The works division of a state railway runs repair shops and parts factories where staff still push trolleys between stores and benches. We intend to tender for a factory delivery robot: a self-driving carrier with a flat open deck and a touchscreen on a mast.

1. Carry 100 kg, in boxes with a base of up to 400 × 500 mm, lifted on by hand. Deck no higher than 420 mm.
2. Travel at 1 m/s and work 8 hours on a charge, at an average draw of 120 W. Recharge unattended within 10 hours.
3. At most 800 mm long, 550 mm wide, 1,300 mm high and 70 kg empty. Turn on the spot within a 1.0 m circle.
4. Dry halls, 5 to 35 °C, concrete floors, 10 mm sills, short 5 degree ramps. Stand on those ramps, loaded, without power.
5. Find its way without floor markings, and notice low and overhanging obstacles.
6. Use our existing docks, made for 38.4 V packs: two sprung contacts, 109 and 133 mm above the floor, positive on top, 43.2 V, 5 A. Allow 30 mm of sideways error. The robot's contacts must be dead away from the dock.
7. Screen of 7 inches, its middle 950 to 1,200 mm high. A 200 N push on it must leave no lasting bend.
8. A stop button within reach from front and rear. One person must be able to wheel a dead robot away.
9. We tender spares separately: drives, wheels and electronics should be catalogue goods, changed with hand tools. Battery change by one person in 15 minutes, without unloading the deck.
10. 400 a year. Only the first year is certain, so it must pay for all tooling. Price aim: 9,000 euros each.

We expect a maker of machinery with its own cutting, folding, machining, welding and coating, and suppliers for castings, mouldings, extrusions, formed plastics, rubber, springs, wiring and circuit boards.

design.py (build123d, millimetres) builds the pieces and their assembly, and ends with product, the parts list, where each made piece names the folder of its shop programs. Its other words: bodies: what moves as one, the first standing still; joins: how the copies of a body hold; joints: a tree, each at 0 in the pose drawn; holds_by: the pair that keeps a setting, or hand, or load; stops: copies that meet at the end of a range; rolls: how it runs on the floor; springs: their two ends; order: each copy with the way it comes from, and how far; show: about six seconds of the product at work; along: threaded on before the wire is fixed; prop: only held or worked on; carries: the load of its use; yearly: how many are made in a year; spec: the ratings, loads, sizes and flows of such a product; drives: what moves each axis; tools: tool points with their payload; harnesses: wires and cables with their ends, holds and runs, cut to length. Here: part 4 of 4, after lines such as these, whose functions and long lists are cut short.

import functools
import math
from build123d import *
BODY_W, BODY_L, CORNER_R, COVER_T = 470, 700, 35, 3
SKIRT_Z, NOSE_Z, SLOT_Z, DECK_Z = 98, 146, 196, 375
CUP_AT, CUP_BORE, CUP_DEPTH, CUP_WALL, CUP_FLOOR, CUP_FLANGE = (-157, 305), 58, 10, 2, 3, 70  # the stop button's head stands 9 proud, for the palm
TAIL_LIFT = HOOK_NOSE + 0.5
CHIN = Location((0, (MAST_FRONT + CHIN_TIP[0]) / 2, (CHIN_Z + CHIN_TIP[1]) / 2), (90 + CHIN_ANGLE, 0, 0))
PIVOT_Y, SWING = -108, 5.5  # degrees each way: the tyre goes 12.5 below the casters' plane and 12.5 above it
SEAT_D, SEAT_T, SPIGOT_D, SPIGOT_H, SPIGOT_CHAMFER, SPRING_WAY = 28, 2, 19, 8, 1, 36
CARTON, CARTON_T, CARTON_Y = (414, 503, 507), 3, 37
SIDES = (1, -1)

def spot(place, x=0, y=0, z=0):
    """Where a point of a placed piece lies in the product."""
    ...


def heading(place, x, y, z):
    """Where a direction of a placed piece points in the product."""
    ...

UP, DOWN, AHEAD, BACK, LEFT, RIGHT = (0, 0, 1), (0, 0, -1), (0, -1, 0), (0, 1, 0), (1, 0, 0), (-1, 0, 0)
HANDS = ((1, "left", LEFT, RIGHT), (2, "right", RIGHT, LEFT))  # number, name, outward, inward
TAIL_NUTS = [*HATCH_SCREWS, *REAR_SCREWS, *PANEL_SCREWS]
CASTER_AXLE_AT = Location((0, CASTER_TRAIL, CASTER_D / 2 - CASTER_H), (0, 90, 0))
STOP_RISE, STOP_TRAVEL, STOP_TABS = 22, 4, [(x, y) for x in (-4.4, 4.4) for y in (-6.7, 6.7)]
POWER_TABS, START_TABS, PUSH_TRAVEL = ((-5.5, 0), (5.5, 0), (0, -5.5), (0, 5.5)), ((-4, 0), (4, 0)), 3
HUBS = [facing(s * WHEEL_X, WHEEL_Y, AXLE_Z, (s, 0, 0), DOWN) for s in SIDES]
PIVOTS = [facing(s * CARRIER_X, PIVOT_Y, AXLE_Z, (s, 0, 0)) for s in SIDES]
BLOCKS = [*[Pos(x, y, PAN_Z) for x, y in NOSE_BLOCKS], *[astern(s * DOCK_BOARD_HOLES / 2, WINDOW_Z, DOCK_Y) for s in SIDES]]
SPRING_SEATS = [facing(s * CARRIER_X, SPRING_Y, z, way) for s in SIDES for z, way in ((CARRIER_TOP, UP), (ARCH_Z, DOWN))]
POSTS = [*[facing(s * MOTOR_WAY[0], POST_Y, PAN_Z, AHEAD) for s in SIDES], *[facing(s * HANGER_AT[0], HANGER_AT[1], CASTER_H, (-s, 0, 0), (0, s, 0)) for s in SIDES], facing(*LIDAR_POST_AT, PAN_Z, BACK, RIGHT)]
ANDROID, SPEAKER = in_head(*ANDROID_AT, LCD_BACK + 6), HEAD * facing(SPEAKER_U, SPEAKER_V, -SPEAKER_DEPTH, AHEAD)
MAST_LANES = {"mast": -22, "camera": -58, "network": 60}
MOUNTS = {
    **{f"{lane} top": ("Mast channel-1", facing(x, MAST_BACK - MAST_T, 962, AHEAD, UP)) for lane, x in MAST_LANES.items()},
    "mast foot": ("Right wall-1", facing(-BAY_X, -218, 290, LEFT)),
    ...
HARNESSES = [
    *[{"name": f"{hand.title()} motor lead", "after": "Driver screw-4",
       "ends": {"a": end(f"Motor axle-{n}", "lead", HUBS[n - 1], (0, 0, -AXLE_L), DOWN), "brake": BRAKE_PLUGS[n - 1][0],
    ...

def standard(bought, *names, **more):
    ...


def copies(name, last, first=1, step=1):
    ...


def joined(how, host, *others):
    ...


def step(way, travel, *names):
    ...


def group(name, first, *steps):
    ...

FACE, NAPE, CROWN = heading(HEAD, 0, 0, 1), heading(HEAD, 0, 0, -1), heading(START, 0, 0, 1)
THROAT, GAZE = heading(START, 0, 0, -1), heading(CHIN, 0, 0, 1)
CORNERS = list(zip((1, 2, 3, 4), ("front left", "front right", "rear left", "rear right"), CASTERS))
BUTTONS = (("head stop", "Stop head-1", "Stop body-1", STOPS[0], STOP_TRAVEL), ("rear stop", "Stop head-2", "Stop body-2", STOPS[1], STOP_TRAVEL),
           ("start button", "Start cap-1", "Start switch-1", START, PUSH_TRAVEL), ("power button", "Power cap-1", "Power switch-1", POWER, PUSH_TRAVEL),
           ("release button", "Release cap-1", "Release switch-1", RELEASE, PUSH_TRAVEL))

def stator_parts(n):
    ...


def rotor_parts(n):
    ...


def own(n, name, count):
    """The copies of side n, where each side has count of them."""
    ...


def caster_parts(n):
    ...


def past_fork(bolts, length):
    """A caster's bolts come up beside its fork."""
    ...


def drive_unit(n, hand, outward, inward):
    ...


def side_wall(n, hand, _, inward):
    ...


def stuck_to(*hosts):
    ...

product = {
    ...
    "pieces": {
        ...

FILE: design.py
        **standard("CLINCH M3", "Rear nut", "Bulkhead nut", "Side nut", "Chin nut", "Catch nut", "Inertial nut"),
        **standard("CLINCH M4", "Pan nut", "Arch nut", "Lug nut", "Driver nut", "Drawer nut", "Tray nut", "Unit nut"),
        **standard("STANDOFF M3x6", "Light standoff", "Board standoff", "Android standoff"),
        **standard("STANDOFF M3x12", "Cover standoff"),
        **standard("STUD M6x16", "Rocker stud"),
        **standard("STUD M4x10", "Strap stud", "Ceiling stud"),
        **standard("STUD M3x18", "Panel stud"),
        **standard("INSERT M3x6", "Block insert", "Head insert"),
        "Carton": {"bought": "shipping carton, empty", "material": "card", "finish": "#c9ae76 paint", "grams": 900, "prop": True},
    },
    "bodies": {
        "chassis": ["Base pan-1"],
        **{f"{hand} rocker": [f"Carrier-{n}", f"Clamp plate-{n}", *own(n, "Clamp screw", 4), *own(n, "Bush", 2), *own(n, "Buffer", 2), *stator_parts(n), f"Spring seat-{2 * n - 1}", f"Seat screw-{2 * n - 1}"] for n, hand, *_ in HANDS},
        **{f"{hand} wheel": rotor_parts(n) for n, hand, *_ in HANDS},
        **{f"{corner} fork": [f"Caster fork-{n}"] for n, corner, _ in CORNERS},
        **{f"{corner} caster": [f"Caster wheel-{n}"] for n, corner, _ in CORNERS},
        **{name: [cap] for name, cap, *_ in BUTTONS},
    },
    "joins": [
        # The frame is stitch welded by MIG, the mast by TIG and ground flush.
        *joined("weld", "Base pan-1", "Left wall-1", "Right wall-1", "Front bulkhead-1", "Rear bulkhead-1", *[c for name in ("Nose rib", "Wheel arch", "Sill", "Drawer guide") for c in copies(name, 2)], "Drawer keeper-1", *copies("Tie post", len(POSTS))),
        *[j for n, wall in ((1, "Left wall-1"), (2, "Right wall-1")) for j in (
            *joined("weld", wall, "Front bulkhead-1", "Rear bulkhead-1", "Mast plate-1", f"Wheel arch-{n}", *own(n, "Tray rest", 3), *copies("Crossmember", 3)),
            *joined("weld", f"Deck rail-{n}", "Rear bulkhead-1", *copies("Crossmember", 3)),
            *joined("weld", f"Sill-{n}", f"Wheel arch-{n}", "Front bulkhead-1"),
            *joined("press", f"Wheel arch-{n}", f"Arch nut-{n}"),
            *joined("glue", f"Sill-{n}", f"Cover pad-{n}"),
            *joined("weld", f"Wheel arch-{n}", "Front bulkhead-1"),
            *joined("press", f"Deck rail-{n}", *copies("Deck nut", 4 * n, 4 * n - 3)),
            *joined("press", f"Sill-{n}", f"Cover standoff-{n}", *copies("Light standoff", 4 * n, 4 * n - 3)),
            *[[nut, rest, "press"] for nut, rest in zip(own(n, "Tray nut", 2), own(n, "Tray rest", 3))],
            *joined("glue", f"Carrier-{n}", *own(n, "Buffer", 2)),
            *joined("press", f"Camera lug-{n}", f"Chin nut-{n}"),
            *joined("press", f"Carrier-{n}", *own(n, "Bush", 2)))],
        *joined("weld", "Cross rib-1", "Base pan-1", *copies("Nose rib", 2)),
        *joined("weld", "Crossmember-3", "Fan plate-1"),
        *joined("weld", "Battery strap-1", "Drawer handle-1"),
        *joined("weld", "Head plate-1", "Head ledge-1"),
        *joined("weld", "Mast channel-1", "Mast front-1", "Mast foot-1", "Head plate-1", *copies("Mast cheek", 2), *copies("Camera lug", 2)),
        *joined("weld", "Mast foot-1", "Mast front-1", *copies("Mast cheek", 2)),
        *[[f"Lug nut-{k}", f"Crossmember-{(k + 1) // 2}", "press"] for k in range(1, 7)],
        *joined("press", "Base pan-1", *copies("Pan nut", 4), *copies("Drawer nut", 2), *copies("Rocker stud", 8)),
        *joined("press", "Rear bulkhead-1", *copies("Bulkhead nut", 2)),
        *joined("press", "Tail frame-1", *copies("Rear nut", len(TAIL_NUTS))),
        *joined("press", "Front bulkhead-1", *copies("Driver nut", 4)),
        *joined("press", "Battery drawer-1", "Catch nut-1", *copies("Strap stud", 2)),
        *joined("press", "Electronics tray-1", *copies("Unit nut", 6), *copies("Inertial nut", 2), *copies("Board standoff", 6)),
        *joined("press", "Slot ceiling-1", *copies("Ceiling stud", 6), *copies("Side nut", 2)),
        *joined("press", "Lower panel-1", *copies("Panel stud", 4)),
        *joined("press", "Screen clamp-1", *copies("Android standoff", 4)),
        *joined("press", "Head shell-1", *copies("Head insert", 11)),
        *[[f"Block insert-{k}", f"Screw block-{k}", "press"] for k in range(1, 7)],
        *joined("glue", "Battery drawer-1", *copies("Battery pad", 2)),
        *joined("glue", "Battery strap-1", "Strap cushion-1"),
        *joined("glue", "Nose cover-1", "Slot wall-1", *copies("Screw block", 4)),
        *joined("glue", "Body cover-1", *copies("Cover lug", 6), *copies("Long diffuser", 2), *copies("Short diffuser", 4), *copies("Aerial", 2)),
        *joined("glue", "Rear cover-1", "Stop cup-1", "Dock window-1", *copies("Screw block", 6, 5)),
        *joined("glue", "Mast plate-1", "Mast liner-1"),
        *joined("glue", "Mast front-1", "Visor-1"),
        *joined("glue", "Head shell-1", "Screen gasket-1"),
        *joined("glue", "Screen clamp-1", "Speaker-1"),
        *[[f"Tie mount-{k}", host, "glue"] for k, (host, _) in enumerate(MOUNTS.values(), 1)],
        *joined("snap", "Mast channel-1", "Service socket-1", "Release switch-1"),
        *joined("rests", "Deck-1", "Carton-1"),
    ],
    "joints": [
        *[j for (_, hand, *_), hub, pivot in zip(HANDS, HUBS, PIVOTS) for j in (
            {"name": f"{hand} suspension", "type": "hinge", "on": "chassis", "moves": f"{hand} rocker", "at": spot(pivot), "axis": LEFT, "range": [-SWING, SWING]},
            {"name": f"{hand} wheel", "type": "hinge", "on": f"{hand} rocker", "moves": f"{hand} wheel", "at": spot(hub), "axis": LEFT})],
        *[j for _, corner, caster in CORNERS for j in (
            {"name": f"{corner} swivel", "type": "hinge", "on": "chassis", "moves": f"{corner} fork", "at": spot(caster), "axis": UP},
            {"name": f"{corner} caster", "type": "hinge", "on": f"{corner} fork", "moves": f"{corner} caster", "at": spot(caster * CASTER_AXLE_AT), "axis": LEFT})],
        *[{"name": name, "type": "slide", "on": "chassis", "moves": name, "at": spot(place), "axis": heading(place, 0, 0, -1), "range": [0, travel], "holds_by": [cap, body]} for name, cap, body, place, travel in BUTTONS],
    ],
    "stops": [{"joint": f"{hand} suspension", "at": at, "between": [buffer, "Base pan-1"]} for n, hand, *_ in HANDS for at, buffer in zip((SWING, -SWING), own(n, "Buffer", 2))],
    "springs": [{"copy": f"Wheel spring-{n}", "from": ["chassis", spot(SPRING_SEATS[2 * n - 1], z=SEAT_T)], "to": [f"{hand} rocker", spot(SPRING_SEATS[2 * n - 2], z=SEAT_T)]} for n, hand, *_ in HANDS],
    # Direct drive: 700 degrees a second on a 165 tyre is 1 m/s. Loaded, 0.3 m/s2 asks 3.4 N m of each wheel.
    # Driving forward, the motor's reaction presses the arm down by 0.63 of the pull, so that the tyre grips up to the peak torque at a friction of 0.6.
    "drives": [{"joint": f"{hand} wheel", "by": [f"Stator-{n}", f"Rotor magnets-{n}"], "rated": 5, "peak": 15, "speed": 700, "brake": True} for n, hand, *_ in HANDS],
    "rolls": {"along": AHEAD, "wheels": [*[[f"{hand} wheel", f"Tyre-{n}"] for n, hand, *_ in HANDS], *[[f"{corner} caster", f"Caster wheel-{n}"] for n, corner, _ in CORNERS]]},
    "tools": [{"on": "Deck-1", "at": [0, CARTON_Y, DECK_Z], "payload_kg": 100}],
    "carries": [{"on": ["Deck-1"], "newtons": 1000}],
    "spec": {"size": [BODY_L + STOP_RISE - COVER_T - CUP_DEPTH, BODY_W, None], "grams": 62500, "volts": 38.4, "watts": 120, "run_hours": 8},
    "harnesses": HARNESSES,
    "order": [
        {"put": ["Base pan-1"]},
        step(UP, 20, *copies("Pan nut", 4), *copies("Rocker stud", 8)), step(AHEAD, 10, *copies("Drawer nut", 2)), step(DOWN, 30, *copies("Nose rib", 2)), step(DOWN, 30, "Cross rib-1"),
        step(DOWN, 30, *copies("Tie post", 4, 3)), step(UP, 30, *copies("Tie post", 2), "Tie post-5", *copies("Drawer guide", 2), "Drawer keeper-1"),
        group("bulkhead", "Front bulkhead-1", step(BACK, 10, *copies("Driver nut", 4))), step(UP, 50, "@bulkhead"),
        *[s for hand in HANDS for s in side_wall(*hand)],
        group("stern", "Rear bulkhead-1", step(AHEAD, 10, *copies("Bulkhead nut", 2))), step(BACK, 30, "@stern"),
        *[s for n, hand, outward, inward in HANDS for s in (
            group(f"{hand} arch", f"Wheel arch-{n}", step(UP, 10, f"Arch nut-{n}")), step(outward, 130, f"@{hand} arch"),
            group(f"{hand} sill", f"Sill-{n}", step(inward, 20, f"Cover standoff-{n}", *copies("Light standoff", 4 * n, 4 * n - 3))), step(outward, 30, f"@{hand} sill"))],
        *[s for k in (1, 2, 3) for s in (group(f"crossmember {k}", f"Crossmember-{k}", step(DOWN, 30, *copies("Lug nut", 2 * k, 2 * k - 1))), step(LEFT, 470, f"@crossmember {k}"))],
        step(UP, 130, "Fan plate-1", "Mast plate-1"),
        *[s for n, hand, *_ in HANDS for s in (group(f"{hand} rail", f"Deck rail-{n}", step(DOWN, 30, *copies("Deck nut", 4 * n, 4 * n - 3))), step(UP, 40, f"@{hand} rail"))],
        step(DOWN, 15, *copies("Pan grommet", 2)), step(LEFT, 15, "Wall grommet-1"), step(RIGHT, 15, "Wall grommet-2"),
        *[step(DOWN, 40, *caster_parts(n)) for n, *_ in CORNERS], *past_fork(copies("Caster bolt", 16), 16),
        *[{"put": own(n, "Caster nut", 4), "path": [[0, 0, 90], [130 * s, 0, 0]]} for n, s in enumerate(2 * SIDES, 1)],
        *[s for hand in HANDS for s in drive_unit(*hand)],
        {"put": ["Servo driver-1"], "path": [[0, 0, 40], [0, -50, 0], [0, 0, 200]]}, step(AHEAD, 35, *copies("Driver screw", 4)),
        step(UP, 120, "Fan-1"), step(AHEAD, 15, *copies("Fan screw", 4)),
        *[s for n, _, outward, _ in HANDS for s in (step(outward, 25, f"Light board-{n}", f"Cover pad-{n}"), step(outward, 15, *copies("Light screw", 4 * n, 4 * n - 3)))],
        *stuck_to("Base pan-1", "Left wall-1", "Right wall-1"),
        group("electronics", "Electronics tray-1", step(DOWN, 15, *copies("Unit nut", 6), *copies("Inertial nut", 2), *copies("Board standoff", 6)),
              *stuck_to("Electronics tray-1"), step(UP, 40, "Computer-1", "Contactor-1", "Inertial unit-1", "Power board-1"),
              step(UP, 50, *copies("Unit screw", 6), *copies("Inertial screw", 2), *copies("Board screw", 6), *copies("Terminal screw", 2))),
        step(UP, 130, "@electronics"), step(UP, 15, *copies("Tray screw", 4)),
        group("ceiling", "Slot ceiling-1", step(DOWN, 15, *copies("Ceiling stud", 6)), step(RIGHT, 10, "Side nut-1"), step(LEFT, 10, "Side nut-2"),
              step(UP, 20, "Camera bracket-1"), step(UP, 15, *copies("Ceiling nut", 6, 5)), *stuck_to("Slot ceiling-1"),
              step(AHEAD, 30, "Depth camera-1"), step(BACK, 15, *copies("Camera screw", 2))),
        {"put": ["@ceiling"], "path": [[0, 0, -12], [0, -250, 0]]}, step(UP, 15, *copies("Ceiling nut", 4)),
        *[group(f"block {k}", f"Screw block-{k}", step(heading(block, 0, 0, -1), 10, f"Block insert-{k}")) for k, block in enumerate(BLOCKS, 1)],
        group("nose", "Nose cover-1", step(UP, 20, "Slot wall-1"), *[step(DOWN, 50, f"@block {k}") for k in (1, 2, 3, 4)]),
        step(AHEAD, 260, "@nose"), step(DOWN, 15, *copies("Nose screw", 4)),
        group("lidar", "Lidar bracket-1", step(UP, 30, "Lidar-1"), step(DOWN, 15, *copies("Lidar screw", 4))),
        step(DOWN, 100, "@lidar"), step(DOWN, 20, *copies("Bracket screw", 4)),
        group("battery", "Battery drawer-1", step(UP, 10, "Catch nut-1"), step(DOWN, 15, *copies("Strap stud", 2), "Catch screw-1"), step(UP, 40, *copies("Battery pad", 2)), step(UP, 40, "Battery-1"),
              group("strap", "Battery strap-1", step(BACK, 20, "Drawer handle-1"), step(DOWN, 120, "Strap cushion-1")), step(UP, 125, "@strap"), step(UP, 15, *copies("Strap nut", 2))),
        {"put": ["@battery"], "path": [[0, 105, 0], [0, 0, 2], [0, 290, 0]]}, step(BACK, 15, *copies("Drawer screw", 2)),
        group("rear panel", "Lower panel-1", step(BACK, 20, *copies("Panel stud", 4)), step(BACK, 45, "Power switch-1", "Power cap-1"), step(AHEAD, 40, "Power nut-1"),
              step(BACK, 30, "Charging socket-1"), step(AHEAD, 25, "Socket nut-1"), step(AHEAD, 25, "Insulator-1", "Sonar-1"), step(AHEAD, 15, *copies("Panel nut", 4)),
              step(BACK, 15, "Insulator screw-1", *copies("Charging strip", 2)), step(AHEAD, 15, *copies("Strip screw", 4), *copies("Contact screw", 2))),
        group("rear", "Rear cover-1", step(AHEAD, 15, "Stop cup-1", "Dock window-1"), step(AHEAD, 15, "@block 5"), step(AHEAD, 15, "@block 6"), step(AHEAD, 20, "Dock board-1"), step(AHEAD, 15, *copies("Dock screw", 2)),
              step(BACK, 50, "Stop body-2", "Stop head-2"), step(AHEAD, 15, "Stop ring-2"), step(AHEAD, 15, "Stop contacts-2")),
        group("tail", "Tail frame-1", step(AHEAD, 10, *copies("Rear nut", len(TAIL_NUTS))), *stuck_to("Tail frame-1"), step(BACK, 50, "@rear panel"), step(BACK, 15, *copies("Panel screw", 2)),
              step(BACK, 75, "@rear"), step(BACK, 15, *copies("Rear screw", 7)), step(BACK, 15, "Hatch-1"), step(BACK, 15, *copies("Hatch screw", 6))),
        {"put": ["@tail"], "path": [[0, 0, TAIL_LIFT], [0, 75, 0]]}, step(BACK, 15, *copies("Tail screw", 2)),
        group("cover", "Body cover-1", *[step(inward, 20, f"Long diffuser-{n}", *copies("Short diffuser", 2 * n, 2 * n - 1), *copies("Cover lug", 6, n, 2), f"Aerial-{n}") for n, _, _, inward in HANDS]),
        step(UP, 290, "@cover"), step(UP, 30, *copies("Lug washer", 6)), step(UP, 30, *copies("Lug screw", 6)),
        *[step(outward, 15, *own(n, name, 2)) for n, _, outward, _ in HANDS for name in ("Side collar", "Side screw")],
        step(UP, 15, "Deck insert-1"), step(UP, 20, "Mast liner-1"),
        group("mast", "Mast channel-1", *[s for n in (1, 2) for s in (group(f"lug {n}", f"Camera lug-{n}", step(heading(CHIN, *DOWN), 10, f"Chin nut-{n}")), step(GAZE, 40, f"@lug {n}"))],
              step(AHEAD, 50, "Mast front-1"), step(DOWN, 20, "Mast foot-1"), step(LEFT, 30, "Mast cheek-1"), step(RIGHT, 30, "Mast cheek-2"),
              step(FACE, 50, "Head plate-1"), step(FACE, 10, "Head ledge-1"), {"put": copies("Tie mount", len(MAST_LANES)), "path": [[0, -6, 0], [0, 0, 52], [0, -90, 0]]}, step(BACK, 25, "Service socket-1"),
              group("upper camera", "Camera plate-1", step(GAZE, 15, "Depth camera-2"), step(heading(CHIN, 0, 0, -1), 15, *copies("Camera screw", 4, 3))),
              step(GAZE, 45, "@upper camera"), step(GAZE, 40, *copies("Chin screw", 2)), step(RIGHT, 30, "Release switch-1", "Release cap-1")),
        step(UP, 30, "@mast"), step(UP, 25, *copies("Foot screw", 4)), step(GAZE, 15, "Visor-1"),
        group("head", "Head shell-1", step(NAPE, 50, *copies("Head insert", 11)), step(FACE, 10, "Screen gasket-1"), step(FACE, 20, "Touchscreen-1"),
              group("screen clamp", "Screen clamp-1", step(FACE, 15, *copies("Android standoff", 4)), step(heading(SPEAKER, *UP), 15, "Speaker-1")), step(NAPE, 45, "@screen clamp"), step(NAPE, 45, *copies("Screen screw", 8)),
              step(CROWN, 20, "Stop body-1", "Stop head-1"), step(THROAT, 15, "Stop ring-1"), step(THROAT, 15, "Stop contacts-1"), step(CROWN, 45, "Start switch-1", "Start cap-1"), step(THROAT, 38, "Start nut-1"),
              step(NAPE, 40, "Android board-1"), step(NAPE, 35, *copies("Android screw", 4))),
        step(FACE, 60, "@head"), step(NAPE, 15, *copies("Head screw", 7)),
        step(UP, 60, "Deck-1"), step(UP, 15, *copies("Deck screw", 8)),
        step(UP, 50, "Carton-1"),
    ],
    "show": [
        {"move": {"start button": PUSH_TRAVEL}, "seconds": 0.3},
        {"move": {"start button": 0}, "light": True, "seconds": 0.3},
        {"move": {"roll": 250, "front left swivel": 180, "front right swivel": -180}, "seconds": 1},
        {"move": {"roll": 1000}, "seconds": 2},
        {"move": {"roll": 0, "front left swivel": 0, "front right swivel": 0, "rear left swivel": 180, "rear right swivel": -180}, "seconds": 2.5},
    ],
}
